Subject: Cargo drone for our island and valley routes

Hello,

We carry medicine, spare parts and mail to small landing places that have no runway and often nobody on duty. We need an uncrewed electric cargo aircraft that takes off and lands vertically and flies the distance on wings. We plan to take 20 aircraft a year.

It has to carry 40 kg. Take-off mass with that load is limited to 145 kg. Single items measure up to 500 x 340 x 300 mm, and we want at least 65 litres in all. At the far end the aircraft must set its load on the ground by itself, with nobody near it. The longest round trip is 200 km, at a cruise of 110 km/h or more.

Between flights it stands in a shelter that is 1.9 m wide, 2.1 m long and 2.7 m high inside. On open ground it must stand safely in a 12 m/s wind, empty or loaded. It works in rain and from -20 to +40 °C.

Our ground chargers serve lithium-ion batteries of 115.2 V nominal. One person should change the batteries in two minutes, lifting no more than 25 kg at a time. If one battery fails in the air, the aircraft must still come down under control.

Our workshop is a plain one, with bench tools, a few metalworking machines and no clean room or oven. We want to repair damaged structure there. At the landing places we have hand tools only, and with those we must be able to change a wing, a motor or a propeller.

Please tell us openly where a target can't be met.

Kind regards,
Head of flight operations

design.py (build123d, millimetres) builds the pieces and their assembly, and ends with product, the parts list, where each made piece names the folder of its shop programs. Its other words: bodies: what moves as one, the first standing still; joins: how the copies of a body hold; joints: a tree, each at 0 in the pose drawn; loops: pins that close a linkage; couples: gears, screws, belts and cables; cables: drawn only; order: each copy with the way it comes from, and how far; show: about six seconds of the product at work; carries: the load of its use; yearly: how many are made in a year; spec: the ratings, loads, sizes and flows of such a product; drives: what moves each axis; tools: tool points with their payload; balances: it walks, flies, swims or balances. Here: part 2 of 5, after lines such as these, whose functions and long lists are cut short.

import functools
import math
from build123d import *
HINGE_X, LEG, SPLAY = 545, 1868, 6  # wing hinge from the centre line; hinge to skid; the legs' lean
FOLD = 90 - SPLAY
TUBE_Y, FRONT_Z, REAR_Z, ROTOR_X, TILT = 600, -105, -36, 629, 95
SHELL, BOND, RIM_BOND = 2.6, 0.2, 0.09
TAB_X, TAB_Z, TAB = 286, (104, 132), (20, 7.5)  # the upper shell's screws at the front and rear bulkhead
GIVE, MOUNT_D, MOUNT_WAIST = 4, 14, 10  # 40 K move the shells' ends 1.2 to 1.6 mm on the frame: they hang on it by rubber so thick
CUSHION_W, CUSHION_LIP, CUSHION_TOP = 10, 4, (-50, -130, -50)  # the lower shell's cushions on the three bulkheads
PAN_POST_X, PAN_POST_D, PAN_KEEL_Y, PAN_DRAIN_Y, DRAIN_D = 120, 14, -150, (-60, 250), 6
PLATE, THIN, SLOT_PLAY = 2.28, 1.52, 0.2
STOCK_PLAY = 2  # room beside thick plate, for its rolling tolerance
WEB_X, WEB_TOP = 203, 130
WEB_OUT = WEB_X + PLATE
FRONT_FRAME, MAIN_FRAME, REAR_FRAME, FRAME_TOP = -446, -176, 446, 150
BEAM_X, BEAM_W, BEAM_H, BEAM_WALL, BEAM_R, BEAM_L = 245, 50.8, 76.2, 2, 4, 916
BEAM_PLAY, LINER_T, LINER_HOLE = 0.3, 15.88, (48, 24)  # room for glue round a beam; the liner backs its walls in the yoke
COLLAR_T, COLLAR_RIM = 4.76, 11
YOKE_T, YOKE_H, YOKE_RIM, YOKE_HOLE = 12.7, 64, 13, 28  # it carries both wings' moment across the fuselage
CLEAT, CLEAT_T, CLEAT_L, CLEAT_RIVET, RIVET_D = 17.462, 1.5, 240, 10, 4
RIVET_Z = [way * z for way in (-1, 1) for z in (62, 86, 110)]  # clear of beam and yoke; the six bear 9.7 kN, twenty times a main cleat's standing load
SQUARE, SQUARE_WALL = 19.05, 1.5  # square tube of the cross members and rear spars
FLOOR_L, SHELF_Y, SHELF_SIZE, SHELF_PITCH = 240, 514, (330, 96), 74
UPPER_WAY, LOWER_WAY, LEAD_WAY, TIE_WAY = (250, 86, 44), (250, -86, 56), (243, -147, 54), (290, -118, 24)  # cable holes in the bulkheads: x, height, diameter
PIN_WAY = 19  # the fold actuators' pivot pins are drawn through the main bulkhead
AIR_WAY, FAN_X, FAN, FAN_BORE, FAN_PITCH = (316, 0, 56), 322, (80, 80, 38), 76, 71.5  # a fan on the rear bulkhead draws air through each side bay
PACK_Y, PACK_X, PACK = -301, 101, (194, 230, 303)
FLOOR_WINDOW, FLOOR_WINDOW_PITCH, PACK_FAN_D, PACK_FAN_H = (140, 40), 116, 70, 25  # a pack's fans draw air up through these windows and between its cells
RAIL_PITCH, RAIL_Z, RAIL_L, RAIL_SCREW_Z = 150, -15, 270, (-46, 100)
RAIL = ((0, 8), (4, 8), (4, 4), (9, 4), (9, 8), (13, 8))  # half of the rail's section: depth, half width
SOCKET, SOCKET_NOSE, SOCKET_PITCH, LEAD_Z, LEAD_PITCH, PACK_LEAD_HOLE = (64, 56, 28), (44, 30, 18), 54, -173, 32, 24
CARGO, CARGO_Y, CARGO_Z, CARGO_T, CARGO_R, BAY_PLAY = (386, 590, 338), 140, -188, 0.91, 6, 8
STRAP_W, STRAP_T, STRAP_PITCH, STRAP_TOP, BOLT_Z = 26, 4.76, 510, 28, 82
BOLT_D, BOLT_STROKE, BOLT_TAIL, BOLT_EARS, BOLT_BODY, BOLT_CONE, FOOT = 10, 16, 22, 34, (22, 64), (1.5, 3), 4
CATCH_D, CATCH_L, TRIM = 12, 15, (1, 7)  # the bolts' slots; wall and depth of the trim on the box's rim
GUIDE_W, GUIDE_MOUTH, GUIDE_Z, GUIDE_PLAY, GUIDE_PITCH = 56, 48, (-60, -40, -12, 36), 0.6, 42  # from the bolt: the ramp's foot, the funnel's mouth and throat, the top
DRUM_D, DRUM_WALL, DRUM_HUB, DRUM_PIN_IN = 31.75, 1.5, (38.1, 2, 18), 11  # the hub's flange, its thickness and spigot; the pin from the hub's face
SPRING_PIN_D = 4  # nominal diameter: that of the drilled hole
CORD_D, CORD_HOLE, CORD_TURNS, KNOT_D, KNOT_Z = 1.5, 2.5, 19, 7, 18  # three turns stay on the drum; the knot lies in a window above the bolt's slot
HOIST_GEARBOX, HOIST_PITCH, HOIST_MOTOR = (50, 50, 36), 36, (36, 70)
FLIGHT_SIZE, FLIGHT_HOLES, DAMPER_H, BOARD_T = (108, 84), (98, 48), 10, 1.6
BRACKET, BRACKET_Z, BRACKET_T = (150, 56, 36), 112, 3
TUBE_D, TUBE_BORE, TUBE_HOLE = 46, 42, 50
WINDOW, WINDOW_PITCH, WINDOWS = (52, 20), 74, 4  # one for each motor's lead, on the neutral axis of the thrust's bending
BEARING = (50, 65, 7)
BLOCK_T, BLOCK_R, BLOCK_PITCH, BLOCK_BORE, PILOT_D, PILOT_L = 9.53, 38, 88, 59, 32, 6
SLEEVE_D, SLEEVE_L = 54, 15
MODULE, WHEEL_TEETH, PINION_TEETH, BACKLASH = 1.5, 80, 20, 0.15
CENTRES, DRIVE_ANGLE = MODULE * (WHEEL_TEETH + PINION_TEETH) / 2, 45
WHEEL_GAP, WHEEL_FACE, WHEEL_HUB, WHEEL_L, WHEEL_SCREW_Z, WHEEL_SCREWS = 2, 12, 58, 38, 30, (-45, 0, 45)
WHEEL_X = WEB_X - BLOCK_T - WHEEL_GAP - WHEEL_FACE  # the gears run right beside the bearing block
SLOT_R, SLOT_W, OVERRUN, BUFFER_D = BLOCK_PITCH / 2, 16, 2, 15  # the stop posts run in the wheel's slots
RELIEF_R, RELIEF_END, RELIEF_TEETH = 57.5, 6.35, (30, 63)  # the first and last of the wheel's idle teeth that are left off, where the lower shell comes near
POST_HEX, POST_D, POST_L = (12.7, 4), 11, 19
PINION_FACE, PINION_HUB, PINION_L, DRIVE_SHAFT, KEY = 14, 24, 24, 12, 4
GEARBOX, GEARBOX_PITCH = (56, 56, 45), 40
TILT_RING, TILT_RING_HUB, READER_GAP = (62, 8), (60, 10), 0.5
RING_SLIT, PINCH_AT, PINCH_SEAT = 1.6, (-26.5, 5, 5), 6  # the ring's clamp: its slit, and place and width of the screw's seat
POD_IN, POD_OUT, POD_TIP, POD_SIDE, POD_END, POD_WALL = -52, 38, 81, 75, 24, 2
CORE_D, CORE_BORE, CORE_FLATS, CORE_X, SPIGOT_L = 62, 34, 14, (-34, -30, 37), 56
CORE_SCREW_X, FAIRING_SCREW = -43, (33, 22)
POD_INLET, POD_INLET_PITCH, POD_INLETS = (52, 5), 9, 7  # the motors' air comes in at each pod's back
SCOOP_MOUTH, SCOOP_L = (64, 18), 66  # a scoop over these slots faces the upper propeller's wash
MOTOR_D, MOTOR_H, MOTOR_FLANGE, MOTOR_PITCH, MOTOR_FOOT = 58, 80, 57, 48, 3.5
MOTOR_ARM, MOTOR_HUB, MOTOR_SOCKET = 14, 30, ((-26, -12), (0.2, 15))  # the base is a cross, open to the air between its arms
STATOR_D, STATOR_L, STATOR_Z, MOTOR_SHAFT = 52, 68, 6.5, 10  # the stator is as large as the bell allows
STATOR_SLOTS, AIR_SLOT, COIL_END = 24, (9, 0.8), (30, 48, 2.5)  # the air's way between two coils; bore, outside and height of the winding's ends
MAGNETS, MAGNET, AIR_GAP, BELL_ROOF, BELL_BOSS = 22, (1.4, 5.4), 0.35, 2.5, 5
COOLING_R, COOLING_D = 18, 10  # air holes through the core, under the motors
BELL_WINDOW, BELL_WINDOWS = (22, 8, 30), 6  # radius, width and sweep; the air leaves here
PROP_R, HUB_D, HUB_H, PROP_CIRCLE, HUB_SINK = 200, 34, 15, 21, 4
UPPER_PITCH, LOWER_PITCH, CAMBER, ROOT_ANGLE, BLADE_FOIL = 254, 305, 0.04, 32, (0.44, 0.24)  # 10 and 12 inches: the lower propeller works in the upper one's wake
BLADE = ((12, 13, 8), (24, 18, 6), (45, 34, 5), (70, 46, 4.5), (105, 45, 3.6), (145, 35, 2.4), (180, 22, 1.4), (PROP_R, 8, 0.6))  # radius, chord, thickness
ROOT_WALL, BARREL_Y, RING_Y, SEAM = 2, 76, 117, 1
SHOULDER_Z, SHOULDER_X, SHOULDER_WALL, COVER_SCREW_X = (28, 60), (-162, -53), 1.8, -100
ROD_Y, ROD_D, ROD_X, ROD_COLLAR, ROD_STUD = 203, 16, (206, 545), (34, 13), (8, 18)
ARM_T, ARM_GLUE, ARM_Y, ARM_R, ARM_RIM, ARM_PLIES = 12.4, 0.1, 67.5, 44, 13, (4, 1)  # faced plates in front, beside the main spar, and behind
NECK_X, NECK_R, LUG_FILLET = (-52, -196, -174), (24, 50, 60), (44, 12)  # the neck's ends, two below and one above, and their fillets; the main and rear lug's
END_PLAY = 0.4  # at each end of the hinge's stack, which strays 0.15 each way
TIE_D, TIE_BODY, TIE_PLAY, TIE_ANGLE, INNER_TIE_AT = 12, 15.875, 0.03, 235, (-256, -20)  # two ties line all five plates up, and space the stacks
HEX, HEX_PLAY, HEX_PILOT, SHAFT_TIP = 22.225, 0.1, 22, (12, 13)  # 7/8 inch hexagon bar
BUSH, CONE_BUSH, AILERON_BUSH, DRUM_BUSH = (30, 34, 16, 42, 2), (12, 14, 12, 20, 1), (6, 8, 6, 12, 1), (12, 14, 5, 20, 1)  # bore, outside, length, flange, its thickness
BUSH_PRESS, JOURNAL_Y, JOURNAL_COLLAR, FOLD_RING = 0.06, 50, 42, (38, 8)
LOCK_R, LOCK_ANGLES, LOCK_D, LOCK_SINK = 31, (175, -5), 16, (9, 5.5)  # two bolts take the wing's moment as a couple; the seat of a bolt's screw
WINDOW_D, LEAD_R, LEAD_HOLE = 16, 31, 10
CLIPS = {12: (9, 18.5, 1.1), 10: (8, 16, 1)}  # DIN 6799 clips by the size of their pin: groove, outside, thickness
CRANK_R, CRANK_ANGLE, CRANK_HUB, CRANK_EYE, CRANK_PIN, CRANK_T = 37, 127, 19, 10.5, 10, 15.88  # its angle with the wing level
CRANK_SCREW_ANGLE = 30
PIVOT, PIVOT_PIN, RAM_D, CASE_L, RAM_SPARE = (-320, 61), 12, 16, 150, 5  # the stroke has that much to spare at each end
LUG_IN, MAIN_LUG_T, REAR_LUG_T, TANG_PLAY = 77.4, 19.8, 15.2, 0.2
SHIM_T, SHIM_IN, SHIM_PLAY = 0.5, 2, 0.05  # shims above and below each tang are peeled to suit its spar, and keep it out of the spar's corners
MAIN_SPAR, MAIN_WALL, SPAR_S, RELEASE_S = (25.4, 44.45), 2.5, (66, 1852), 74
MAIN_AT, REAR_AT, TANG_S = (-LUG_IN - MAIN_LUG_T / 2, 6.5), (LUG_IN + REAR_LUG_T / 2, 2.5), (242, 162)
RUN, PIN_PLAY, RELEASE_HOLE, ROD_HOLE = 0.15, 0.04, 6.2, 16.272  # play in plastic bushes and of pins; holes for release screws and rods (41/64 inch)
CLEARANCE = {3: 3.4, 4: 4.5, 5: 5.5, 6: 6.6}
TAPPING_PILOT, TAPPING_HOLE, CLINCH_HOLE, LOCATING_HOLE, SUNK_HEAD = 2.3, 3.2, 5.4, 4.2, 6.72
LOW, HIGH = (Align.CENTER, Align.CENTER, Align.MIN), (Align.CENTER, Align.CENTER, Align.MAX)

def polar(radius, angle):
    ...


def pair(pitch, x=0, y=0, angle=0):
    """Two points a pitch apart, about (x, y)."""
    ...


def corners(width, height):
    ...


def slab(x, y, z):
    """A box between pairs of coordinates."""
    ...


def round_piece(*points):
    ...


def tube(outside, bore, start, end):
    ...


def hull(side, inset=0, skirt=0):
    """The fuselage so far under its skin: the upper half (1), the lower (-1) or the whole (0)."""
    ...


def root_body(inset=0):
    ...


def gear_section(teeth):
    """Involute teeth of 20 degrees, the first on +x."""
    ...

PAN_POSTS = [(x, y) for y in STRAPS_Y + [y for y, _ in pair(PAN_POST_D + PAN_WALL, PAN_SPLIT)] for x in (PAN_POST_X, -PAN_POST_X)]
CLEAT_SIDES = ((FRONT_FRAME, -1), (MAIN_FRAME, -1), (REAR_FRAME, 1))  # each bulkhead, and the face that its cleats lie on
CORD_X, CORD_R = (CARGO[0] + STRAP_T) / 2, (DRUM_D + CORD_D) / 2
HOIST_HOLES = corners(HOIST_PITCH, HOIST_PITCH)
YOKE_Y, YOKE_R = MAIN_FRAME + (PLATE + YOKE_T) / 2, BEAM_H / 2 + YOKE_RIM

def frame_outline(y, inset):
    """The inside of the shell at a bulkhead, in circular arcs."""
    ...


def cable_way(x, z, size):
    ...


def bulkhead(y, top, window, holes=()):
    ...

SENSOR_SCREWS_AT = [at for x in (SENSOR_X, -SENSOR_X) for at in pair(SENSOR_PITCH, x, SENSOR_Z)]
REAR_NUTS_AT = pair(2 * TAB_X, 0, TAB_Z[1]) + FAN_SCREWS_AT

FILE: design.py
def make_front_bulkhead():
    return bulkhead(FRONT_FRAME, FRAME_TOP, (-186, 110), [(CLEARANCE[4], SENSOR_SCREWS_AT), (CLINCH_HOLE, pair(2 * TAB_X, 0, TAB_Z[0])), cable_way(*AIR_WAY)])


def make_main_bulkhead():
    return bulkhead(MAIN_FRAME, FRAME_TOP, (-190, 110), [cable_way(*LEAD_WAY), cable_way(*TIE_WAY), cable_way(*AIR_WAY), cable_way(HINGE_X + PIVOT[0], PIVOT[1], PIN_WAY)])


def make_rear_bulkhead():
    return bulkhead(REAR_FRAME, FRAME_TOP, (-145, 110), [(CLINCH_HOLE, REAR_NUTS_AT), (FAN_BORE, pair(2 * FAN_X))])


def shell_cushion(k):
    """A rubber edge profile on a bulkhead; its foot is bonded to the lower shell."""
    y, _ = CLEAT_SIDES[k]
    groove = Plane.XZ.offset(-y) * frame_outline(y, GIVE)
    with BuildPart() as cushion:
        add(hull(0, SHELL + RIM_BOND))
        add(slab((-500, 500), (y - CUSHION_W / 2, y + CUSHION_W / 2), (-300, CUSHION_TOP[k])), mode=Mode.INTERSECT)
        add(hull(0, SHELL + GIVE + CUSHION_LIP), mode=Mode.SUBTRACT)
        extrude(groove, PLATE / 2, both=True, mode=Mode.SUBTRACT)
    return cushion.part


def make_cleat():
    with BuildPart() as cleat:
        with BuildSketch():
            Rectangle(CLEAT, CLEAT_T, align=Align.MIN)
            Rectangle(CLEAT_T, CLEAT, align=Align.MIN)
        extrude(amount=CLEAT_L / 2, both=True)
        for plane in (Plane.XZ, Plane.YZ):
            with BuildSketch(plane):
                with Locations(*[(CLEAT_RIVET, z) for z in RIVET_Z]):
                    Circle(RIVET_D / 2 + 0.05)
            extrude(amount=2 * CLEAT_T, both=True, mode=Mode.SUBTRACT)
    return cleat.part


def make_side_beam():
    with BuildPart() as beam:
        with BuildSketch():
            RectangleRounded(BEAM_W, BEAM_H, BEAM_R)
            RectangleRounded(BEAM_W - 2 * BEAM_WALL, BEAM_H - 2 * BEAM_WALL, BEAM_R - BEAM_WALL, mode=Mode.SUBTRACT)
        extrude(amount=BEAM_L / 2, both=True)
        with Locations((0, 0, -ROD_Y), (0, 0, ROD_Y)):
            Cylinder(ROD_HOLE / 2, 2 * BEAM_W, rotation=(0, 90, 0), mode=Mode.SUBTRACT)
        with Locations(Pos(0, -BEAM_H / 2, ARM_Y) * Rot(90, 0, 0)):
            Hole(LOCATING_HOLE / 2, 2 * BEAM_WALL)  # a screw in the foremost hinge arm sets the hinge's station
    return beam.part


def make_beam_liner():
    with BuildPart() as liner:
        with BuildSketch():
            RectangleRounded(BEAM_W - 2 * BEAM_WALL - BEAM_PLAY, BEAM_H - 2 * BEAM_WALL - BEAM_PLAY, BEAM_R - BEAM_WALL)
            SlotOverall(*LINER_HOLE, rotation=90, mode=Mode.SUBTRACT)
        extrude(amount=LINER_T / 2, both=True)
    return liner.part


def make_beam_collar():
    with BuildPart() as collar:
        with BuildSketch():
            RectangleRounded(BEAM_W + 2 * COLLAR_RIM, BEAM_H + 2 * COLLAR_RIM, COLLAR_RIM)
            RectangleRounded(BEAM_W + BEAM_PLAY, BEAM_H + BEAM_PLAY, BEAM_R, mode=Mode.SUBTRACT)
        extrude(amount=COLLAR_T / 2, both=True)
    return collar.part


def make_wing_yoke():
    end, neck = BEAM_X + BEAM_W / 2 + YOKE_RIM, WEB_X - 60
    half = [(neck, -YOKE_H / 2), (WEB_OUT, -YOKE_R), (end, -YOKE_R), (end, YOKE_R), (WEB_OUT, YOKE_R), (neck, YOKE_H / 2)]
    with BuildPart() as yoke:
        with BuildSketch():
            with BuildLine():
                Polyline(*half, *[(-x, -z) for x, z in half], close=True)
            make_face()
            fillet(vertices(), YOKE_RIM)
            with Locations(*pair(2 * BEAM_X)):
                RectangleRounded(BEAM_W + BEAM_PLAY, BEAM_H + BEAM_PLAY, BEAM_R, mode=Mode.SUBTRACT)
            with GridLocations(44, 0, 9, 1):
                Circle(YOKE_HOLE / 2, mode=Mode.SUBTRACT)
        extrude(amount=YOKE_T / 2, both=True)
    return yoke.part


def make_cross_member():
    with BuildPart() as member:
        with BuildSketch():
            Rectangle(SQUARE, SQUARE)
            Rectangle(SQUARE - 2 * SQUARE_WALL, SQUARE - 2 * SQUARE_WALL, mode=Mode.SUBTRACT)
        extrude(amount=WEB_OUT + 1, both=True)
    return member.part


SOCKET_SCREWS_AT = [at for x in (PACK_X, -PACK_X) for at in pair(SOCKET_PITCH, x)]


def make_pack_floor():
    with BuildPart() as floor:
        with BuildSketch():
            RectangleRounded(2 * WEB_X - 8, FLOOR_L, 6)
            with Locations(*pair(2 * PACK_X)):
                RectangleRounded(SOCKET_NOSE[0] + 0.6, SOCKET_NOSE[1] + 0.6, 2, mode=Mode.SUBTRACT)
            with Locations(*SOCKET_SCREWS_AT):
                Circle(CLEARANCE[3] / 2, mode=Mode.SUBTRACT)
            with GridLocations(2 * PACK_X, FLOOR_WINDOW_PITCH, 2, 2):
                RectangleRounded(*FLOOR_WINDOW, 14, mode=Mode.SUBTRACT)
        extrude(amount=THIN)
    return floor.part


def make_avionics_shelf():
    with BuildPart() as shelf:
        with BuildSketch():
            RectangleRounded(*SHELF_SIZE, 6)
            RectangleRounded(50, 36, 10, mode=Mode.SUBTRACT)
            with Locations(*corners(*FLIGHT_HOLES)):
                Circle(CLEARANCE[3] / 2, mode=Mode.SUBTRACT)
        extrude(amount=THIN)
    return shelf.part


def make_nose_bracket():
    """Its back lies on y = 0, against the front bulkhead."""
    width, depth, height = BRACKET
    with BuildPart() as bracket:
        with BuildSketch(Plane.YZ):
            Polygon((0, 0), (0, height), (-BRACKET_T, height), (-depth, BRACKET_T), (-depth, 0), align=None)
        extrude(amount=width / 2, both=True)
        with Locations((0, -BRACKET_T - depth / 2, BRACKET_T)):
            Box(width - 2 * BRACKET_T, depth, height, align=LOW, mode=Mode.SUBTRACT)
    return bracket.part


def rail_section(play):
    with BuildSketch() as section:
        with BuildLine():
            Polyline(*[(w + play, d + play * (k > 0) * (1 if k in (1, 2, 5) else -1)) for k, (d, w) in enumerate(RAIL)],
                     *[(-w - play, d + play * (k > 0) * (1 if k in (1, 2, 5) else -1)) for k, (d, w) in enumerate(RAIL)][::-1], close=True)
        make_face()
    return section.sketch


def make_pack_rail():
    section = rail_section(0)
    with BuildPart() as rail:
        extrude(section, RAIL_L / 2, both=True)
        chamfer(rail.faces().sort_by(Axis.Z)[-1].edges(), 1)
        with BuildSketch(Plane.XZ):
            with Locations(*[(0, z - RAIL_Z) for z in RAIL_SCREW_Z]):
                Circle(TAPPING_PILOT / 2)
        extrude(amount=-10, mode=Mode.SUBTRACT)
    return rail.part


# ---------------------------------------------------------------- cargo box

def u_section(width, height, thickness, radius):
    """A channel that stands on z = 0, by its outside sizes and inside bend radius."""
    with BuildSketch(Plane.XZ) as section:
        with Locations((0, height)):
            RectangleRounded(width, 2 * height, radius + thickness)
            RectangleRounded(width - 2 * thickness, 2 * (height - thickness), radius, mode=Mode.SUBTRACT)
            Rectangle(2 * width, 2 * height, align=(Align.CENTER, Align.MIN), mode=Mode.SUBTRACT)
    return section.sketch


CATCH_Z = BOLT_Z - CARGO_Z - (CATCH_D - BOLT_D) / 2 + 0.1  # the box hangs on the tops of its holes
STRAP_R, STRAP_H = CARGO_R + CARGO_T, CATCH_Z + STRAP_T + STRAP_TOP


def make_cargo_tub():
    section = u_section(CARGO[0], CARGO[2], CARGO_T, CARGO_R)
    with BuildPart() as tub:
        extrude(section, CARGO[1] / 2, both=True)
        with BuildSketch(Plane.YZ):
            with Locations(*pair(STRAP_PITCH, 0, CATCH_Z)):
                Circle(CATCH_D / 2 + 1)
        extrude(amount=CARGO[0], both=True, mode=Mode.SUBTRACT)
        with Locations(*[(x, y - CARGO_Y) for x, y in PAN_POSTS]):
            Hole(TAPPING_HOLE / 2)
    return tub.part


def make_cargo_end_wall():
    with BuildPart() as wall:
        with BuildSketch():
            RectangleRounded(CARGO[0] - 2 * CARGO_T - 0.1, CARGO[2] - CARGO_T - 0.1, CARGO_R)
        extrude(amount=CARGO_T / 2, both=True)
    return wall.part


def make_cargo_rim_trim():
    """It covers the sheets' cut edges, which lie on z = 0."""
    (wall, depth), inner = TRIM, (CARGO[0] - 2 * CARGO_T, CARGO[1] - 3 * CARGO_T)
    with BuildPart() as trim:
        with BuildSketch(Plane.XY.offset(wall)):
            RectangleRounded(CARGO[0] + 2 * wall, CARGO[1] + 2 * wall, wall)
            Rectangle(inner[0] - 2 * wall, inner[1] - 2 * wall, mode=Mode.SUBTRACT)
        extrude(amount=-depth - wall)
        with BuildSketch():
            Rectangle(*CARGO[:2])
            Rectangle(*inner, mode=Mode.SUBTRACT)
        extrude(amount=-depth, mode=Mode.SUBTRACT)
    return trim.part


def make_cargo_strap():
    section = u_section(CARGO[0] + 2 * STRAP_T, STRAP_H, STRAP_T, STRAP_R)
    with BuildPart() as strap:
        extrude(section, STRAP_W / 2, both=True)
        with BuildSketch(Plane.YZ):
            with Locations((0, CATCH_Z + STRAP_T)):
                SlotOverall(CATCH_L, CATCH_D)
                with Locations((0, KNOT_Z)):
                    Circle(KNOT_D / 2)
        extrude(amount=CARGO[0], both=True, mode=Mode.SUBTRACT)
        with Locations(*[(x, 0, STRAP_H) for x in (CORD_X, -CORD_X)]):
            Hole(CORD_HOLE / 2, STRAP_TOP - KNOT_Z)
        with Locations(*[(x, 0, STRAP_T) for x in (PAN_POST_X, -PAN_POST_X)]):
            Hole(TAPPING_HOLE / 2, STRAP_T)
    return strap.part


def make_box_guide():
    """It lies on a web, about a bolt. Its ramp centres the rising box, and its funnel leads a strap up to a stop, where the slot faces the bolt; the cord passes through the stop."""
    (foot, mouth, throat, top), room = GUIDE_Z, WEB_X - CARGO[0] / 2 - GUIDE_PLAY
    cheek, floor, half, stop = room - TRIM[0], room - STRAP_T, STRAP_W / 2 + GUIDE_PLAY, CARGO_Z + CATCH_Z + STRAP_TOP - BOLT_Z + GUIDE_PLAY
    funnel = [(GUIDE_MOUTH / 2, foot), (GUIDE_MOUTH / 2, mouth), (half, throat), (half, stop), (CORD_HOLE, stop), (CORD_HOLE, top)]
    with BuildPart() as guide:
        with BuildSketch(Plane.YZ):
            Polygon((foot, 0), (top, 0), (top, cheek), (mouth, cheek), (foot, 1), align=None)
        extrude(amount=GUIDE_W / 2, both=True)
        with BuildSketch(Plane.XY.offset(floor)):
            Polygon(*funnel, *[(-x, y) for x, y in funnel[::-1]], align=None)
        extrude(amount=cheek, mode=Mode.SUBTRACT)
        Hole(CATCH_D / 2)
        with Locations(*pair(GUIDE_PITCH)):
            Hole(TAPPING_PILOT / 2)
    return guide.part


HUB_FACE = WEB_X - DRUM_BUSH[4] - END_PLAY
DRUM_END, DRUM_PIN_X = HUB_FACE - DRUM_HUB[1], HUB_FACE - DRUM_PIN_IN
COIL_X = (CORD_X - CORD_TURNS * CORD_D, CORD_X + CORD_D / 2)
ANCHOR_X, HUB_D_IN = COIL_X[0] - CORD_D, DRUM_D - 2 * DRUM_WALL - 0.25
AXLE_IN = DRUM_PIN_X - 2 * SPRING_PIN_D  # where axle and gearbox shaft end in their hubs

def make_hoist_drum():
    """Each cord goes right through it, and is knotted behind."""
    with BuildPart() as drum:
        add(tube(DRUM_D, DRUM_D - 2 * DRUM_WALL, -DRUM_END, DRUM_END))
        with Locations((0, 0, -DRUM_PIN_X), (0, 0, DRUM_PIN_X)):
            Cylinder(SPRING_PIN_D / 2, 2 * DRUM_D, rotation=(90, 0, 0), mode=Mode.SUBTRACT)
        with Locations((0, 0, -ANCHOR_X), (0, 0, ANCHOR_X)):
            Cylinder(CORD_HOLE / 2, 2 * DRUM_D, rotation=(90, 0, 0), mode=Mode.SUBTRACT)
    return drum.part


def cross_pinned(piece):
    """A piece at a drum's end, its z counted from the drum's middle, with the hole for the pin."""
    with BuildPart() as pinned:
        add(piece)
        with Locations((0, 0, DRUM_PIN_X)):
            Cylinder(SPRING_PIN_D / 2, 2 * DRUM_D, rotation=(90, 0, 0), mode=Mode.SUBTRACT)
    return pinned.part


def make_drum_hub():
    bore, spigot, flange, start = DRUM_BUSH[0] / 2, HUB_D_IN / 2, DRUM_HUB[0] / 2, DRUM_END - DRUM_HUB[2]
    return cross_pinned(round_piece((bore, start), (spigot - 0.5, start), (spigot, start + 0.5), (spigot, DRUM_END), (flange, DRUM_END), (flange, HUB_FACE), (bore, HUB_FACE)))


AXLE_D, AXLE_OUT = DRUM_BUSH[0] - 2 * PIN_PLAY, WEB_X + DRUM_BUSH[2] + 1


def make_drum_axle():
    r = AXLE_D / 2
    return cross_pinned(round_piece((0, AXLE_IN), (r - 0.5, AXLE_IN), (r, AXLE_IN + 0.5), (r, AXLE_OUT), (0, AXLE_OUT)))


def make_hoist_gearbox():
    """Its foot lies on z = 0, its shaft on the z axis; the motor points to +x."""
    (width, depth, height), (d, length) = HOIST_GEARBOX, HOIST_MOTOR
    with BuildPart() as box:
        with BuildSketch():
            RectangleRounded(width, depth, 6)
        extrude(amount=height)
        Cylinder(DRUM_BUSH[1] / 2 - 0.02, PLATE, align=HIGH)  # pilot
        with Locations((width / 2, 0, height / 2)):
            Cylinder(d / 2 - 0.5, length, rotation=(0, 90, 0), align=LOW)
        Cylinder(DRUM_BUSH[0] / 2 + 0.02, height, mode=Mode.SUBTRACT)
        with Locations(*HOIST_HOLES):
            Cylinder(4 / 2, 10, align=LOW, mode=Mode.SUBTRACT)
    return box.part


def make_hoist_gearbox_shaft():
    r, end = AXLE_D / 2, WEB_OUT + HOIST_GEARBOX[2] / 2 - 0.5
    return cross_pinned(round_piece((0, AXLE_IN), (r - 0.5, AXLE_IN), (r, AXLE_IN + 0.5), (r, end), (0, end)))


def make_hoist_cord():
    return tube(DRUM_D + 2 * CORD_D, DRUM_D, *COIL_X)


# ---------------------------------------------------------------- cross tubes and tilt drives

TUBE_END, WHEEL_CLOCK = ROTOR_X + CORE_X[0], 90 - TILT / 2
WINDOWS_X, WINDOW_SIDE = [WINDOW_PITCH * (k - (WINDOWS - 1) / 2) for k in range(WINDOWS)], Plane.XY.rotated((-90, 0, 0))  # square to the rotors' axes, at any tilt


def make_cross_tube():
    """Nothing is bonded to it: with pods, wheel screws and the encoder ring's clamp undone, it slides out sideways."""
    with BuildPart() as cross_tube:
        with BuildSketch(Plane.YZ):
            Circle(TUBE_D / 2)
            Circle(TUBE_BORE / 2, mode=Mode.SUBTRACT)
        extrude(amount=TUBE_END, both=True)
        with BuildSketch(WINDOW_SIDE):
            with Locations(*[(x, 0) for x in WINDOWS_X]):
                SlotOverall(*WINDOW)  # the motor leads enter here
        extrude(amount=TUBE_D, mode=Mode.SUBTRACT)
        with Locations(*[Pos(way * (WHEEL_X + WHEEL_FACE - WHEEL_SCREW_Z), 0) * Rot(WHEEL_CLOCK - 90 * way + angle, 0, 0) for way in (1, -1) for angle in WHEEL_SCREWS]):
            Cylinder(5.05 / 2, TUBE_D, align=LOW, mode=Mode.SUBTRACT)  # the wheel's screws drive it here: one set for the front, one for the rear
        with Locations(*[Pos(x, 0) * Rot(angle, 0, 0) for x, _ in pair(2 * (ROTOR_X + CORE_SCREW_X)) for angle in (0, 90)]):
            Cylinder(LOCATING_HOLE / 2, 2 * TUBE_D, mode=Mode.SUBTRACT)
    return cross_tube.part


def make_window_liner():
    """It lines one window of the cross tube."""
    with BuildPart() as liner:
        with BuildSketch(WINDOW_SIDE):
            SlotOverall(*WINDOW)
            SlotOverall(WINDOW[0] - 2.4, WINDOW[1] - 2.4, mode=Mode.SUBTRACT)
        extrude(amount=TUBE_D)
        add(tube(TUBE_D + 2, TUBE_BORE - 2, -TUBE_END, TUBE_END).rotate(Axis.Y, 90), mode=Mode.INTERSECT)
    return liner.part


SEAT_L, SEAT_D, SLIP_BORE = BEARING[2] + 1, BEARING[0] + 0.025, TUBE_D + 0.1  # an n6 seat, as it is hollow aluminium
BEARING_X = WEB_X - BEARING[2]
CLAMP_X = BEARING_X + SEAT_L - SLEEVE_L  # the sleeve's inner end; the encoder ring there and the wheel at the other bearing hold the tube endwise


def make_bearing_sleeve():
    bore, seat, top = SLIP_BORE / 2, SEAT_D / 2, SEAT_L
    return round_piece((bore + 0.3, top), (bore, top - 0.3), (bore, top - SLEEVE_L), (SLEEVE_D / 2, top - SLEEVE_L), (SLEEVE_D / 2, 0), (seat, 0), (seat, top - 0.5), (seat - 0.5, top))


def bearing_ring(inside, outside, groove):
    with BuildPart() as ring:
        with BuildSketch(Plane.XZ):
            with Locations(((inside + outside) / 4, BEARING[2] / 2)):
                Rectangle((outside - inside) / 2, BEARING[2])
            chamfer(vertices(), 0.45)
            with Locations((groove / 2, BEARING[2] / 2)):
                Circle(1.95, mode=Mode.SUBTRACT)
        revolve(axis=Axis.Z)
    return ring.part


def make_tilt_bearing_outer_ring():
    return bearing_ring(59.75, BEARING[1], 57.5)


def make_tilt_bearing_inner_ring():
    with BuildPart() as ring:
        add(bearing_ring(BEARING[0], 55.25, 57.5))
        add(tube(59.6, 55, 0.5, 1))  # the seals
        add(tube(59.6, 55, BEARING[2] - 1, BEARING[2] - 0.5))
    return ring.part


HOUSING_D = BEARING[1] - 0.02  # an N7 seat


GEARBOX_SCREWS_AT = [(CENTRES + x, y) for x, y in corners(GEARBOX_PITCH, GEARBOX_PITCH)]


def make_bearing_block():
    """Bearing seat and pilot are bored together, so that it alone sets the gears' centres, or the encoder's gap."""
    with BuildPart() as block:
        with BuildSketch():
            Circle(BLOCK_R)
            SlotCenterToCenter(BLOCK_PITCH, 18, rotation=90)
            RectangleRounded(CENTRES + GEARBOX[0] / 2, GEARBOX[1], 6, align=(Align.MIN, Align.CENTER))
            fillet(vertices().filter_by(lambda v: abs(v.Y) > 1 and abs(math.hypot(v.X, v.Y) - BLOCK_R) < 0.01), 8)
        extrude(amount=-BLOCK_T)
        CounterBoreHole(BLOCK_BORE / 2, HOUSING_D / 2, BEARING[2])
        chamfer(block.edges().filter_by(GeomType.CIRCLE).group_by(Axis.Z)[-1].filter_by(lambda e: abs(e.radius - HOUSING_D / 2) < 0.01), 0.4)
        for size, places in ((6, pair(BLOCK_PITCH, angle=90)), (PILOT_D, [(CENTRES, 0)]), (5, GEARBOX_SCREWS_AT)):
            with Locations(*places):
                Hole(size / 2)
    return block.part


def pilot_spigot():
    """It stands under z = 0, for the pilot bore of a bearing block."""
    r = PILOT_D / 2 - 0.02
    return round_piece((0, -PILOT_L), (r - 0.5, -PILOT_L), (r, 0.5 - PILOT_L), (r, 0), (0, 0))


WHEEL_NECK = BEARING_X - WHEEL_X - WHEEL_FACE
WHEEL_SLOTS = (-DRIVE_ANGLE, 180 - DRIVE_ANGLE)  # where the posts stand at half tilt
SLOT_SWEEP = TILT + 2 * OVERRUN - math.degrees((SLOT_W - BUFFER_D) / SLOT_R)
RELIEF_FROM, RELIEF_TO = (360 * (tooth + way / 2) / WHEEL_TEETH for tooth, way in zip(RELIEF_TEETH, (-1, 1)))


def wheel_slots():
    with BuildSketch() as slots:
        for at in WHEEL_SLOTS:
            SlotArc(Edge.make_three_point_arc(*[polar(SLOT_R, at + way * SLOT_SWEEP / 2) for way in (-1, 0, 1)]), SLOT_W)
    return slots.sketch


def make_tilt_wheel():
    """Its spigot is pressed into the bearing, which keeps it in line with the pinion; the ends of its slots stop the tilt."""
    slots, bore, seat, end = wheel_slots(), SLIP_BORE / 2, SEAT_D / 2, -WHEEL_NECK - SEAT_L
    with BuildPart() as wheel:
        extrude(gear_section(WHEEL_TEETH), WHEEL_FACE, dir=(0, 0, 1))
        Cylinder(WHEEL_HUB / 2, WHEEL_L, align=LOW)
        Hole(bore)
        add(round_piece((bore, 0), (bore, end + 0.3), (bore + 0.3, end), (seat - 0.5, end), (seat, end + 0.5), (seat, -WHEEL_NECK), (SLEEVE_D / 2, -WHEEL_NECK), (SLEEVE_D / 2, 0)))
        extrude(slots, WHEEL_FACE, dir=(0, 0, 1), mode=Mode.SUBTRACT)
        with BuildSketch():
            SlotArc(Edge.make_circle(RELIEF_R + RELIEF_END, start_angle=RELIEF_FROM, end_angle=RELIEF_TO), 2 * RELIEF_END)
        extrude(amount=WHEEL_FACE, dir=(0, 0, 1), mode=Mode.SUBTRACT)
        with Locations(*[Pos(0, 0, WHEEL_SCREW_Z) * Rot(0, 0, angle) for angle in WHEEL_SCREWS]):
            Cylinder(5 / 2, WHEEL_HUB, rotation=(0, 90, 0), align=LOW, mode=Mode.SUBTRACT)
    return wheel.part


PINION_SCREW_Z, KEYWAY = (PINION_FACE + PINION_L) / 2, DRIVE_SHAFT / 2 + 1.8  # DIN 6885 keyway


def make_tilt_pinion():
    with BuildPart() as pinion:
        extrude(gear_section(PINION_TEETH), PINION_FACE, dir=(0, 0, 1))
        Cylinder(PINION_HUB / 2, PINION_L, align=LOW)
        Hole(DRIVE_SHAFT / 2)
        Box(KEYWAY, KEY, PINION_L, align=(Align.MIN, Align.CENTER, Align.MIN), mode=Mode.SUBTRACT)
        with Locations((0, 0, PINION_SCREW_Z)):
            Cylinder(4 / 2, PINION_HUB, rotation=(90, 0, 0), align=LOW, mode=Mode.SUBTRACT)
    return pinion.part


def make_stop_post():
    """It is screwed through a slot of the wheel onto the end of a screw of the bearing block."""
    with BuildPart() as post:
        with BuildSketch():
            RegularPolygon(POST_HEX[0] / 2, 6, major_radius=False)
        extrude(amount=POST_HEX[1])
        Cylinder(POST_D / 2, POST_L, align=LOW)
        chamfer(post.faces().sort_by(Axis.Z)[-1].edges(), 0.5)
        Hole(6 / 2)
    return post.part


def make_stop_buffer():
    return tube(BUFFER_D, POST_D, POST_HEX[1], POST_L)


def make_tilt_gearbox():
    """Its foot lies on z = 0, and its shaft leaves through the pilot; the motor points to +y."""
    with BuildPart() as box:
        with BuildSketch():
            RectangleRounded(*GEARBOX[:2], 6)
        extrude(amount=GEARBOX[2])
        add(pilot_spigot())
        with Locations((3, GEARBOX[1] / 2, GEARBOX[2] / 2)):
            Cylinder(21, 84, rotation=(-90, 0, 0), align=LOW)
        with Locations((0, 0, -PILOT_L)):
            Cylinder(DRIVE_SHAFT / 2 + 0.02, 25, align=LOW, mode=Mode.SUBTRACT)
        with Locations(*corners(GEARBOX_PITCH, GEARBOX_PITCH)):
            Cylinder(CLEARANCE[5] / 2, GEARBOX[2], align=LOW, mode=Mode.SUBTRACT)
    return box.part


def make_tilt_gearbox_shaft():
    """Its end lies on z = 0, flush with the pinion's hub."""
    with BuildPart() as shaft:
        Cylinder(DRIVE_SHAFT / 2 - 0.01, PINION_L + 30, align=LOW)
        chamfer(shaft.edges().sort_by(Axis.Z)[0], 0.5)
        with Locations((0, 0, 2)):
            Box(KEYWAY - 0.3, KEY - 0.03, PINION_L - 4, align=(Align.MIN, Align.CENTER, Align.MIN))
    return shaft.part


PINCH = Pos(PINCH_AT) * Rot(-90, 0, 0)


def make_tilt_encoder_ring():
    """Its slit hub lies on z = 0, against the sleeve; a screw across the slit clamps it to the tube."""
    (hub, length), (ring, width) = TILT_RING_HUB, TILT_RING
    with BuildPart() as encoder:
        add(tube(hub, TUBE_D, 0, length))
        Box(hub, RING_SLIT, length, align=(Align.MAX, Align.CENTER, Align.MIN), mode=Mode.SUBTRACT)
        with Locations(PINCH):
            Cylinder(PINCH_SEAT / 2, hub / 2, align=LOW, mode=Mode.SUBTRACT)
            Cylinder(CLEARANCE[3] / 2, PINCH_AT[1], align=HIGH, mode=Mode.SUBTRACT)
            Cylinder(3 / 2, hub / 2, align=HIGH, mode=Mode.SUBTRACT)
        add(tube(ring, SLIP_BORE + 1, length, length + width))
    return encoder.part


READER_Z, READER_FOOT, READER_W = WEB_X - BLOCK_T - CLAMP_X + TILT_RING_HUB[1], 10, 16


def make_tilt_encoder_reader():
    """It uses the pilot bore and two of the tapped holes that hold the gearbox in the other block."""
    with BuildPart() as reader:
        with Locations((CENTRES, 0)):
            add(pilot_spigot())
            Cylinder(PILOT_D / 2 + 2, 3, align=LOW)
        with Locations((CENTRES - GEARBOX_PITCH / 2, 0)):
            Box(14, GEARBOX_PITCH + 12, READER_FOOT, align=LOW)
            Box(14, READER_W, READER_Z + TILT_RING[1], align=LOW)
        add(slab((TILT_RING[0] / 2 + READER_GAP, CENTRES - GEARBOX_PITCH / 2), (-READER_W / 2, READER_W / 2), (READER_Z, READER_Z + TILT_RING[1])))
        with Locations(*GEARBOX_SCREWS_AT[:2]):
            Hole(CLEARANCE[5] / 2)
    return reader.part


# ---------------------------------------------------------------- rotor pods

SPIGOT_D = TUBE_BORE - 0.1
MOTOR_HOLES = corners(MOTOR_PITCH, MOTOR_PITCH)
COOLING_HOLES = [(0, -COOLING_R), (0, COOLING_R)]
FAIRING_HOLES = [(FAIRING_SCREW[0], way * FAIRING_SCREW[1]) for way in (-1, 1)]


def make_pod_core():
    """Built along z, which is the tube's axis; the motors sit on its flats, across x."""
    spigot, bore, (collar, flats, end) = SPIGOT_D / 2, CORE_BORE / 2, CORE_X
    start = collar - SPIGOT_L
    with BuildPart() as core:
        add(round_piece((bore + 0.5, start), (spigot - 1, start), (spigot, start + 1), (spigot, collar), (CORE_D / 2, collar), (CORE_D / 2, end), (bore, end), (bore, start + 0.5)))
        with Locations(*[(x, 0, flats) for x, _ in pair(CORE_FLATS + CORE_D)]):
            Box(CORE_D, CORE_D, end - flats, align=LOW, mode=Mode.SUBTRACT)
        for size, places in ((4, MOTOR_HOLES), (3, FAIRING_HOLES), (COOLING_D, COOLING_HOLES), (4, [(CORE_SCREW_X, 0)])):
            with Locations(*[(0, y, z) for z, y in places]):
                Cylinder(size / 2, CORE_D, rotation=(0, 90, 0), mode=Mode.SUBTRACT)
        with Locations((0, 0, CORE_SCREW_X)):
            Cylinder(4 / 2, CORE_D, rotation=(90, 0, 0), mode=Mode.SUBTRACT)
    return core.part


def pod_body(wall):
    with BuildPart() as body:
        for x, side in ((POD_IN + wall, POD_SIDE - 2 * wall), (POD_OUT - wall / 4, POD_SIDE - 2 * wall), (POD_TIP - wall, POD_END - wall)):
            with BuildSketch(Plane.YZ.offset(x)):
                Rectangle(side, side)
        loft(ruled=True)
    return body.part


FAIRING_SEAT = CORE_FLATS / 2 + 4


def make_pod_fairing():
    """The front half of a left pod; turned half round about y it is that of a right pod."""
    outer, room = pod_body(0), pod_body(POD_WALL)
    with BuildPart() as fairing:
        add(outer)
        add(room, mode=Mode.SUBTRACT)
        with BuildSketch(Plane.XY.offset(-CORE_FLATS / 2)):
            with Locations(FAIRING_HOLES[0]):
                with Locations((0.9, -4)):
                    RectangleRounded(9, 18, 2)
        extrude(amount=(CORE_FLATS - POD_SIDE + POD_WALL) / 2)
        with Locations(Pos(*FAIRING_HOLES[0], -POD_SIDE / 2) * Rot(180, 0, 0)):
            CounterBoreHole(CLEARANCE[3] / 2, 2.95, POD_SIDE / 2 - FAIRING_SEAT, POD_SIDE / 2)
        Hole(MOTOR_D / 2 + 1)
        Cylinder(TUBE_D / 2 + 0.2, POD_SIDE, rotation=(0, -90, 0), align=LOW, mode=Mode.SUBTRACT)
        split(bisect_by=Plane.XZ.offset(0.1))
    return fairing.part


def vented_fairing(up):
    """The rear half. Its scoop opens toward the upper propeller, which lies to +z (1) or -z (-1), and drives that one's wash through both motors."""
    plain, middle, back, (width, depth) = make_pod_fairing(), (POD_IN + POD_OUT) / 2, -POD_SIDE / 2, SCOOP_MOUTH
    mouth, foot = up * SCOOP_L / 2, -up * (POD_INLET[0] / 2 - 1)
    with BuildPart() as fairing:
        add(plain)
        for wall, mode in ((POD_WALL, Mode.ADD), (0, Mode.SUBTRACT)):
            with BuildSketch(Plane.YZ.offset(middle)):
                with BuildLine():
                    Polyline((back, foot - up * 3 * wall), (back, mouth), (back - depth - wall, mouth), (back - depth - wall, mouth / 2), close=True)
                make_face()
            extrude(amount=width / 2 + wall, both=True, mode=mode)
        with BuildSketch(Plane.XZ.offset(POD_SIDE / 2)):
            with Locations((middle, 0)):
                with GridLocations(POD_INLET_PITCH, 0, POD_INLETS, 1):
                    SlotOverall(*POD_INLET, rotation=90)
        extrude(amount=-POD_WALL, mode=Mode.SUBTRACT)
    return fairing.part


def make_vented_fairing():
    return vented_fairing(-1)


def make_right_vented_fairing():
    return vented_fairing(1)


def make_motor_base():
    with BuildPart() as base:
        with BuildSketch():
            Circle(MOTOR_HUB / 2)
            for angle in (45, -45):
                Rectangle(2 * MOTOR_FLANGE, MOTOR_ARM, rotation=angle)
            RectangleRounded(MOTOR_FLANGE, MOTOR_FLANGE, (MOTOR_FLANGE - MOTOR_PITCH) / 2, mode=Mode.INTERSECT)
            with Locations(*MOTOR_HOLES):
                Circle(CLEARANCE[4] / 2, mode=Mode.SUBTRACT)
        extrude(amount=MOTOR_FOOT)
        Cylinder(11, STATOR_Z + STATOR_L, align=LOW)  # bearing tube
        Hole(MOTOR_SHAFT / 2 + 0.02)
        add(slab(*MOTOR_SOCKET, (0.3 - CORE_FLATS, 0)))  # keyed socket for the motor's lead; the other motor's lies beside it
    return base.part


def make_motor_stator():
    bore, outside, height = COIL_END
    with BuildPart() as stator:
        with BuildSketch(Plane.XY.offset(STATOR_Z)):
            Circle(STATOR_D / 2)
        extrude(amount=STATOR_L)
        add(tube(outside, bore, STATOR_Z - height, STATOR_Z + STATOR_L + height))  # the winding's ends
        with BuildSketch():
            with PolarLocations(STATOR_D / 2, STATOR_SLOTS):
                Rectangle(2 * AIR_SLOT[0], AIR_SLOT[1])
        extrude(amount=MOTOR_H, mode=Mode.SUBTRACT)
        Hole(11)
    return stator.part


PROP_HOLES = [polar(PROP_CIRCLE / 2, 60 + 120 * k) for k in range(3)]


def make_motor_bell():
    outer, shaft, boss, roof, (radius, width, sweep) = MOTOR_D / 2, MOTOR_SHAFT / 2, MOTOR_H - BELL_BOSS, MOTOR_H - BELL_ROOF, BELL_WINDOW
    bore = STATOR_D / 2 + AIR_GAP
    can = bore + MAGNET[0]
    with BuildPart() as bell:
        add(round_piece((0, 1), (shaft, 1), (shaft, boss), (14, boss), (14.5, roof), (can, roof), (can, STATOR_Z), (outer, STATOR_Z), (outer, MOTOR_H - 0.5),
                        (outer - 0.5, MOTOR_H), (shaft, MOTOR_H), (shaft, MOTOR_H + 7.5), (shaft - 0.5, MOTOR_H + 8), (0, MOTOR_H + 8)))
        with BuildSketch(Plane.XY.offset(STATOR_Z)):
            with PolarLocations(can, MAGNETS):
                Rectangle(2 * MAGNET[0], MAGNET[1])  # magnets
            Circle(can, mode=Mode.INTERSECT)
        extrude(amount=STATOR_L)
        with Locations((0, 0, MOTOR_H)):
            with Locations(*PROP_HOLES):
                Hole(4 / 2, BELL_BOSS)
        with BuildSketch(Plane.XY.offset(MOTOR_H)):
            with PolarLocations(0, BELL_WINDOWS):
                SlotArc(Edge.make_three_point_arc(*[polar(radius, way * sweep / 2) for way in (-1, 0, 1)]), width)
        extrude(amount=-BELL_ROOF, mode=Mode.SUBTRACT)
    return bell.part


def blade_section(chord, thickness):
    """A cambered aerofoil about its middle, its nose toward -x."""
    turns, (fullness, taper) = [polar(1, angle) for angle in range(0, 360, 30)], BLADE_FOIL
    points = [Vector(chord * c / 2, CAMBER * chord * (s * s - 0.5) + thickness * s * (fullness - taper * c)) for c, s in turns]
    return Face(Wire([Edge.make_spline(points + points[:1], parameters=list(range(len(points) + 1)))]))


@functools.cache
def propeller(pitch, pusher):
    """Three blades at a constant pitch; it lifts when it turns clockwise, seen from above. A pusher hangs under its motor, its blades still right way up."""
    middle = Pos(0, 0, HUB_H / 2) * Rot(180 * pusher, 0, 0)
    sections = [middle * (Plane.YZ.offset(radius) * blade_section(chord, thickness).rotate(Axis.Z, -min(math.degrees(math.atan(pitch / (2 * math.pi * radius))), ROOT_ANGLE)))
                for radius, chord, thickness in BLADE]
    with BuildPart() as blade:
        loft(sections)
    with BuildPart() as prop:
        Cylinder(HUB_D / 2, HUB_H, rotation=(0, 0, 60), align=LOW)
        with PolarLocations(0, 3):
            add(blade.part)
        Hole(MOTOR_SHAFT / 2 + 0.02)
        with Locations(*[(x, y, HUB_H) for x, y in PROP_HOLES]):
            CounterBoreHole(4.3 / 2, 3.7, HUB_SINK)
    return prop.part


def make_left_hand_propeller():
    return propeller(UPPER_PITCH, False)


def make_right_hand_propeller():
    return mirror(make_left_hand_propeller(), Plane.XZ)  # each pair turns both ways


def make_left_hand_pusher_propeller():
    return propeller(LOWER_PITCH, True)


def make_right_hand_pusher_propeller():
    return mirror(make_left_hand_pusher_propeller(), Plane.XZ)


# ---------------------------------------------------------------- wing hinges; flat pieces lie in XY, their z along the hinge

ARM_OUT, BEAM_AT = ARM_Y + ARM_T / 2, (BEAM_X - HINGE_X, 0)
ARMS_Y = [k * (ARM_T + ARM_GLUE) - ARM_Y for k in range(ARM_PLIES[0])] + [ARM_Y]
STACK_IN, ARM_IN = (ARM_OUT - plies * (ARM_T + ARM_GLUE) + ARM_GLUE for plies in ARM_PLIES)  # the inner faces of the front stack and the rear plate
CRANK_Y, ARM_LOW = 2 * ARM_T, -BEAM_H / 2 - ARM_RIM
TIES_AT = [polar(LOCK_R, TIE_ANGLE), INNER_TIE_AT]
LOCKS_AT = [polar(LOCK_R, angle) for angle in LOCK_ANGLES]
LOCK_SCREWS_AT = [screw for at, angle in zip(LOCKS_AT, LOCK_ANGLES) for screw in pair(BOLT_EARS, *at, angle + 90)]
LEAD_AT, ARM_WINDOW, ARM_WINDOW_D = polar(LEAD_R, 65), (-243, 22), 44  # where the leads pass
ARM_TOP = SHOULDER_Z[1] - SHOULDER_WALL
HEX_R = (HEX + HEX_PLAY) / math.sqrt(3)


def make_hinge_arm():
    """The front four carry the wing's moment, 600 N m at 1 g, with 115 MPa at most."""
    left, right, low = BEAM_AT[0] - BEAM_W / 2 - ARM_RIM + 1, BEAM_AT[0] + BEAM_W / 2 + ARM_RIM, ARM_LOW
    neck = list(zip(NECK_X, (SHOULDER_Z[0], SHOULDER_Z[0], ARM_TOP)))
    rounded = [(right, low), (left, low), (left, PIVOT[1] + 16), (PIVOT[0] + 30, PIVOT[1] + 16), (SHOULDER_X[1] - 1, ARM_TOP), (-20, ARM_TOP - 8.5)]
    with BuildPart() as arm:
        with BuildSketch() as outline:
            with BuildLine():
                Polyline((0, 0), polar(ARM_R - 1, 157), *neck[:2], *rounded[:4], neck[2], *rounded[4:], polar(ARM_R - 1, 80), close=True)
            make_face()
            Circle(ARM_R)
            for corner, radius in (*zip(neck, NECK_R), *[(corner, 8) for corner in (polar(ARM_R, 157), *rounded)]):
                fillet(outline.vertices().sort_by_distance((*corner, 0))[0], radius)
            with Locations(BEAM_AT):
                RectangleRounded(BEAM_W + BEAM_PLAY, BEAM_H + BEAM_PLAY, BEAM_R, mode=Mode.SUBTRACT)
            for size, places in ((BUSH[1], [(0, 0)]), (PIVOT_PIN, [PIVOT]), (TIE_D, TIES_AT), (LOCK_D, LOCKS_AT), (4, LOCK_SCREWS_AT), (LEAD_HOLE, [LEAD_AT]), (ARM_WINDOW_D, [ARM_WINDOW])):
                with Locations(*places):
                    Circle(size / 2, mode=Mode.SUBTRACT)
        extrude(amount=ARM_T / 2, both=True)
        for place in (Pos(COVER_SCREW_X, ARM_TOP) * Rot(-90, 0, 0), Pos(0, -ARM_R) * Rot(90, 0, 0)):
            with Locations(place):
                Hole(3 / 2, 8)
                Hole(2.5 / 2, 10)
        with Locations(Pos(BEAM_AT[0], ARM_LOW) * Rot(90, 0, 0)):
            Hole(4 / 2, ARM_RIM)
    return arm.part


TIE_END = ARM_OUT - 1


def make_arm_tie():
    """z counts aft from the hinge's middle."""
    pin, body = (TIE_D - TIE_PLAY) / 2, TIE_BODY / 2
    return round_piece((0, -TIE_END), (pin - 0.5, -TIE_END), (pin, 0.5 - TIE_END), (pin, -STACK_IN), (body, -STACK_IN), (body, ARM_IN), (pin, ARM_IN), (pin, TIE_END - 0.5), (pin - 0.5, TIE_END), (0, TIE_END))


JOURNAL_END, COLLAR_FACE = LUG_IN - 0.1, ARM_OUT + BUSH[4] + END_PLAY - 0.1


def make_hinge_journal():
    """z counts from the hinge's middle. Its collar lies between the bush's flange and the lug."""
    seat, collar, bore = (BUSH[0] - RUN) / 2, JOURNAL_COLLAR / 2, HEX_PILOT / 2
    with BuildPart() as journal:
        add(round_piece((bore, JOURNAL_Y), (seat - 0.5, JOURNAL_Y), (seat, JOURNAL_Y + 0.5), (seat, COLLAR_FACE), (collar, COLLAR_FACE), (collar, JOURNAL_END), (bore, JOURNAL_END)))
        with BuildSketch():
            RegularPolygon(HEX_R, 6)
        extrude(amount=JOURNAL_END, mode=Mode.SUBTRACT)
    return journal.part


def make_hinge_shaft():
    tip, end = (SHAFT_TIP[0] - RUN) / 2, RING_Y + SHAFT_TIP[1]
    with BuildPart() as shaft:
        with BuildSketch():
            RegularPolygon(HEX / 2, 6, major_radius=False)
        extrude(amount=RING_Y, both=True)
        Cylinder(tip, 2 * end)
        chamfer(shaft.edges().filter_by(GeomType.CIRCLE).filter_by(lambda e: abs(e.center().Z) > end - 0.1), 0.5)
    return shaft.part


CRANK_AT = polar(CRANK_R, CRANK_ANGLE)


def make_fold_crank():
    with BuildPart() as crank:
        with BuildSketch():
            Circle(CRANK_HUB)
            SlotCenterPoint(Vector(*CRANK_AT) / 2, CRANK_AT, 2 * CRANK_EYE)
            fillet(vertices().filter_by(lambda v: abs(math.hypot(v.X, v.Y) - CRANK_HUB) < 0.01 and v.Y > 1), 6)
            RegularPolygon(HEX_R, 6, mode=Mode.SUBTRACT)
            with Locations(CRANK_AT):
                Circle(CRANK_PIN / 2, mode=Mode.SUBTRACT)
        extrude(amount=CRANK_T / 2, both=True)
        with Locations(Rot(0, 0, CRANK_SCREW_ANGLE)):
            Cylinder(4 / 2, CRANK_HUB + 1, rotation=(0, 90, 0), align=LOW, mode=Mode.SUBTRACT)
    return crank.part


MAIN_TANG, REAR_TANG = (bore - 2 * (SHIM_T + SHIM_PLAY) for bore in (MAIN_SPAR[1] - 2 * MAIN_WALL, SQUARE - 2 * SQUARE_WALL))
LOCK_HOLES = [polar(LOCK_R, angle + fold) for angle in LOCK_ANGLES for fold in (0, FOLD)]  # wing level, wing down
LUG_WINDOWS = [(s, MAIN_AT[1]) for s in (142, 167, 192, 217)]


def lug(radius, blend, tang, height, end, thickness, holes=()):
    with BuildPart() as piece:
        with BuildSketch():
            Circle(radius)
            with Locations((0, height)):
                Rectangle(end, tang, align=(Align.MIN, Align.CENTER))
            fillet(vertices().filter_by(lambda v: 1 < v.X < radius), blend)
            chamfer(vertices().group_by(Axis.X)[-1], 3)
            RegularPolygon(HEX_R, 6, mode=Mode.SUBTRACT)
            for size, places in holes:
                with Locations(*places):
                    Circle(size / 2, mode=Mode.SUBTRACT)
        extrude(amount=thickness / 2, both=True)
        with Locations(Pos(RELEASE_S, height + tang / 2) * Rot(-90, 0, 0)):
            Hole(6 / 2, 16)
            Hole(5 / 2, 19)
    return piece.part


def make_main_lug():
    """Its fillets bear 130 MPa at 1 g, and reach yield at 3.8 g."""
    return lug(ARM_R, LUG_FILLET[0], MAIN_TANG, MAIN_AT[1], TANG_S[0], MAIN_LUG_T, ((LOCK_D, LOCK_HOLES), (WINDOW_D, LUG_WINDOWS)))


def make_rear_lug():
    return lug(CRANK_HUB + 2, LUG_FILLET[1], REAR_TANG, REAR_AT[1], TANG_S[1], REAR_LUG_T)


def tang_shim(thickness, end):
    with BuildPart() as shim:
        with BuildSketch():
            with Locations((SPAR_S[0], 0)):
                Rectangle(end - 3 - SPAR_S[0], thickness - 2 * SHIM_IN, align=(Align.MIN, Align.CENTER))
            with Locations((RELEASE_S, 0)):
                Circle(CLEARANCE[6] / 2, mode=Mode.SUBTRACT)
        extrude(amount=SHIM_T / 2, both=True)
    return shim.part


def make_main_shim():
    return tang_shim(MAIN_LUG_T, TANG_S[0])


def make_rear_shim():
    return tang_shim(REAR_LUG_T, TANG_S[1])


CRANK_DOWN = polar(CRANK_R, CRANK_ANGLE - FOLD)
RAM_OUT, RAM_IN = math.dist(PIVOT, CRANK_DOWN), math.dist(PIVOT, CRANK_AT)
RAM_ANGLE = math.degrees(math.atan2(CRANK_DOWN[1] - PIVOT[1], CRANK_DOWN[0] - PIVOT[0]))

CLEVIS_W, RAM_FLOOR, RAM_MOTOR = 30, 30, (30, 16)  # the floor of the ram's bore; the motor's offset and radius


def make_fold_actuator_case():
    """Its pivot is the z axis and it pushes along x; motor and planetary gear lie beside the screw."""
    rear, front = CRANK_Y - ARM_IN + STOCK_PLAY, CRANK_Y + STACK_IN - STOCK_PLAY
    with BuildPart() as case:
        with BuildSketch(Plane.XY.offset(rear)):
            Circle(12)
        extrude(amount=front - rear)
        add(slab((6, 48), (-17, 17), (-21, front)))
        with BuildSketch(Plane.YZ.offset(48)):
            Circle(17)
        extrude(amount=CASE_L - 48)
        with BuildSketch(Plane.YZ.offset(48)):
            with Locations((0, RAM_MOTOR[0])):
                Circle(RAM_MOTOR[1])
        extrude(amount=78)
        Hole(PIVOT_PIN / 2 + 0.02)
        with BuildSketch(Plane.YZ.offset(RAM_FLOOR)):
            Circle(RAM_D / 2 + 0.03)
        extrude(amount=CASE_L, mode=Mode.SUBTRACT)
    return case.part


def make_fold_actuator_ram():
    """Its clevis pin is the z axis."""
    with BuildPart() as ram:
        with BuildSketch():
            Circle(CRANK_EYE)
            Rectangle(46, RAM_D, align=(Align.MAX, Align.CENTER))
        extrude(amount=CLEVIS_W / 2, both=True)
        Box(76, 30, CRANK_T + 1.2, mode=Mode.SUBTRACT)
        with BuildSketch(Plane.YZ.offset(-46)):
            Circle(RAM_D / 2)
        extrude(amount=46 + RAM_FLOOR + RAM_SPARE - RAM_IN)
        Hole(CRANK_PIN / 2)
    return ram.part


def clevis_pin(d, grip):
    """The head bears on z = 0; the groove takes a DIN 6799 clip."""
    r, start, (groove, _, clip) = (d - PIN_PLAY) / 2, -grip - 0.1, CLIPS[d]
    end = start - clip - 0.05
    return round_piece((0, 2), (d / 2 + 2.5, 2), (d / 2 + 2.5, 0), (r, 0), (r, start), (groove / 2, start), (groove / 2, end), (r, end), (r, end - 1.2), (r - 0.8, end - 2), (0, end - 2))


PIVOT_GRIP = 2 * ARM_OUT + END_PLAY


def make_pivot_pin():
    return clevis_pin(PIVOT_PIN, PIVOT_GRIP)


def make_crank_pin():
    return clevis_pin(CRANK_PIN, CLEVIS_W)


def make_fold_encoder_ring():
    return tube(FOLD_RING[0], BUSH[0], 0, FOLD_RING[1])


def make_fold_encoder_reader():
    """It stands on the rear arm, on the holes that take a lock on the front one; +y points away from the hinge."""
    with BuildPart() as reader:
        with BuildSketch():
            SlotCenterToCenter(BOLT_EARS, 10)
        extrude(amount=FOOT)
        add(slab((-9, 9), (FOLD_RING[0] / 2 + 0.3 - LOCK_R, 5), (0, 16)))
        with Locations(*pair(BOLT_EARS)):
            Hole(CLEARANCE[4] / 2)
    return reader.part


def make_bolt_actuator():
    """A gear motor and lead screw lie behind the bolt; a key in the back turns them when there is no power."""
    with BuildPart() as case:
        with BuildSketch():
            SlotCenterToCenter(BOLT_EARS, 10)
            with Locations(*pair(BOLT_EARS)):
                Circle(CLEARANCE[4] / 2, mode=Mode.SUBTRACT)
        extrude(amount=FOOT)
        Cylinder(BOLT_BODY[0] / 2, BOLT_BODY[1], align=LOW)
        Cylinder(BOLT_D / 2, BOLT_TAIL + BOLT_STROKE, align=LOW, mode=Mode.SUBTRACT)
        with BuildSketch(Plane.XY.offset(BOLT_BODY[1])):
            RegularPolygon(1.5, 6, major_radius=False)
        extrude(amount=-3, mode=Mode.SUBTRACT)
    return case.part


def make_catch_bolt():
    """Its cone draws a hole that is a little off into line."""
    r, (step, length) = BOLT_D / 2 - PIN_PLAY, BOLT_CONE
    return round_piece((0, -BOLT_STROKE), (r - step, -BOLT_STROKE), (r, length - BOLT_STROKE), (r, BOLT_TAIL), (0, BOLT_TAIL))


LOCK_L, LOCK_THREAD = LUG_IN - STACK_IN - STOCK_PLAY, 12


def make_lock_rod():
    r, floor = BOLT_D / 2 - PIN_PLAY, LOCK_THREAD - BOLT_STROKE
    return round_piece((0, floor), (5 / 2, floor), (5 / 2, -BOLT_STROKE), (r, -BOLT_STROKE), (r, BOLT_TAIL), (0, BOLT_TAIL))


def make_wing_lock_bolt():
    """Its tail lies on z = 0, on the actuator's rod. With the nose cone off it unscrews from the front, and the actuator lifts out between the arms."""
    r, bore, (step, length), (seat, depth) = LOCK_D / 2 - PIN_PLAY, CLEARANCE[5] / 2, BOLT_CONE, LOCK_SINK
    return round_piece((bore, 0), (r, 0), (r, LOCK_L - length), (r - step, LOCK_L), (seat / 2, LOCK_L), (seat / 2, LOCK_L - depth), (bore, LOCK_L - depth))


# ---------------------------------------------------------------- root pod covers; the hinge axis is y

def root_shell(start, end):
    with BuildPart() as shell:
        add(root_body())
        add(root_body(ROOT_WALL), mode=Mode.SUBTRACT)
        add(slab((-60, 60), (start, end), (-60, 60)), mode=Mode.INTERSECT)
    return shell.part


def make_root_cone():
    """The tail cone; its rod comes from -x."""
    face = RING_Y + 0.2 + CONE_BUSH[4]
    with BuildPart() as inside:
        with BuildSketch(Plane.XZ.offset(-face)):
            Circle(11)
            with PolarLocations(0, 2):
                Rectangle(3, 110, rotation=45)
                Rectangle(3, 110, rotation=-45)
        extrude(amount=-CONE_BUSH[2] + CONE_BUSH[4])
        with Locations((0, ROD_Y, 0)):
            Cylinder(ROD_D / 2 + 3, 100, rotation=(0, 90, 0))
        add(root_body(ROOT_WALL / 2), mode=Mode.INTERSECT)
    shell = root_shell(RING_Y + SEAM, 300)
    with BuildPart() as cone:
        add(shell)
        add(inside.part)
        with Locations((0, face, 0)):
            Cylinder(CONE_BUSH[1] / 2, 2 * CONE_BUSH[2], rotation=(90, 0, 0), mode=Mode.SUBTRACT)
        with Locations((ROD_X[1] - HINGE_X, ROD_Y, 0)):
            Cylinder(ROD_D / 2 + 0.1, 60, rotation=(0, -90, 0), align=LOW, mode=Mode.SUBTRACT)
            Cylinder(0.45 * ROD_STUD[0], ROD_STUD[1] + 4, rotation=(0, 90, 0), align=LOW, mode=Mode.SUBTRACT)
    return cone.part


def root_ring(face, slot, slot_end, spokes):
    """A ring that turns with the wing, slotted toward +x for its lug."""
    with BuildPart() as inside:
        with BuildSketch(Plane.XZ.offset(-face)):
            Circle(CRANK_HUB - 2)
            RegularPolygon(HEX_R + 0.1, 6, mode=Mode.SUBTRACT)
        extrude(amount=face - RING_Y)
        with BuildSketch(Plane.XZ.offset(-face)):
            with PolarLocations(35, *spokes):
                Rectangle(40, 10)
        extrude(amount=-3)
        add(root_body(ROOT_WALL / 2), mode=Mode.INTERSECT)
    shell = root_shell(BARREL_Y + SEAM / 2, RING_Y)
    with BuildPart() as ring:
        add(shell)
        add(slab((25, 60), (BARREL_Y, slot_end), (-slot, slot)), mode=Mode.SUBTRACT)
        add(inside.part)
    return ring.part


def make_front_ring():
    """The lock bolts pass between its spokes."""
    return root_ring(LUG_IN + MAIN_LUG_T, MAIN_AT[1] + MAIN_TANG / 2 + 3.5, LUG_IN + MAIN_LUG_T + 0.3, (4, 45))


CONNECTOR_Y, CONNECTOR_D, CONNECTOR_NOSE = RING_Y - 11, 14, 10  # the wing's plug mates as the wing slides home
CONNECTOR_S, SOCKET_S = (28, 49, 62), (53, 80)  # the plug's back, shoulder and tip; the socket's mouth and back


def make_rear_ring():
    plain = root_ring(LUG_IN + REAR_LUG_T, REAR_AT[1] + REAR_TANG / 2 + 0.5, LUG_IN + REAR_LUG_T + 0.3, (3, 100, 240))
    seat = Plane((CONNECTOR_S[0] + 10, CONNECTOR_Y, 0), z_dir=(1, 0, 0))
    boss = Solid.make_cylinder(CONNECTOR_D / 2 + 2.5, 20, seat).intersect(root_body(ROOT_WALL / 2)).solid()
    with BuildPart() as ring:
        add(plain)
        add(boss)
        add(Solid.make_cylinder((CONNECTOR_D + BOND) / 2, 20, seat), mode=Mode.SUBTRACT)
    return ring.part


def barrel_top():
    """The share of the barrel that belongs to the shoulder cover."""
    with BuildPart() as share:
        with BuildSketch(Plane.XZ):
            with BuildLine():
                Polyline((0, 0), (70, 0), (70, 70), (-70, 70), (-70, SHOULDER_Z[0]), (-35, SHOULDER_Z[0]), close=True)
            make_face()
        extrude(amount=BARREL_Y + 1, both=True)
    return share.part
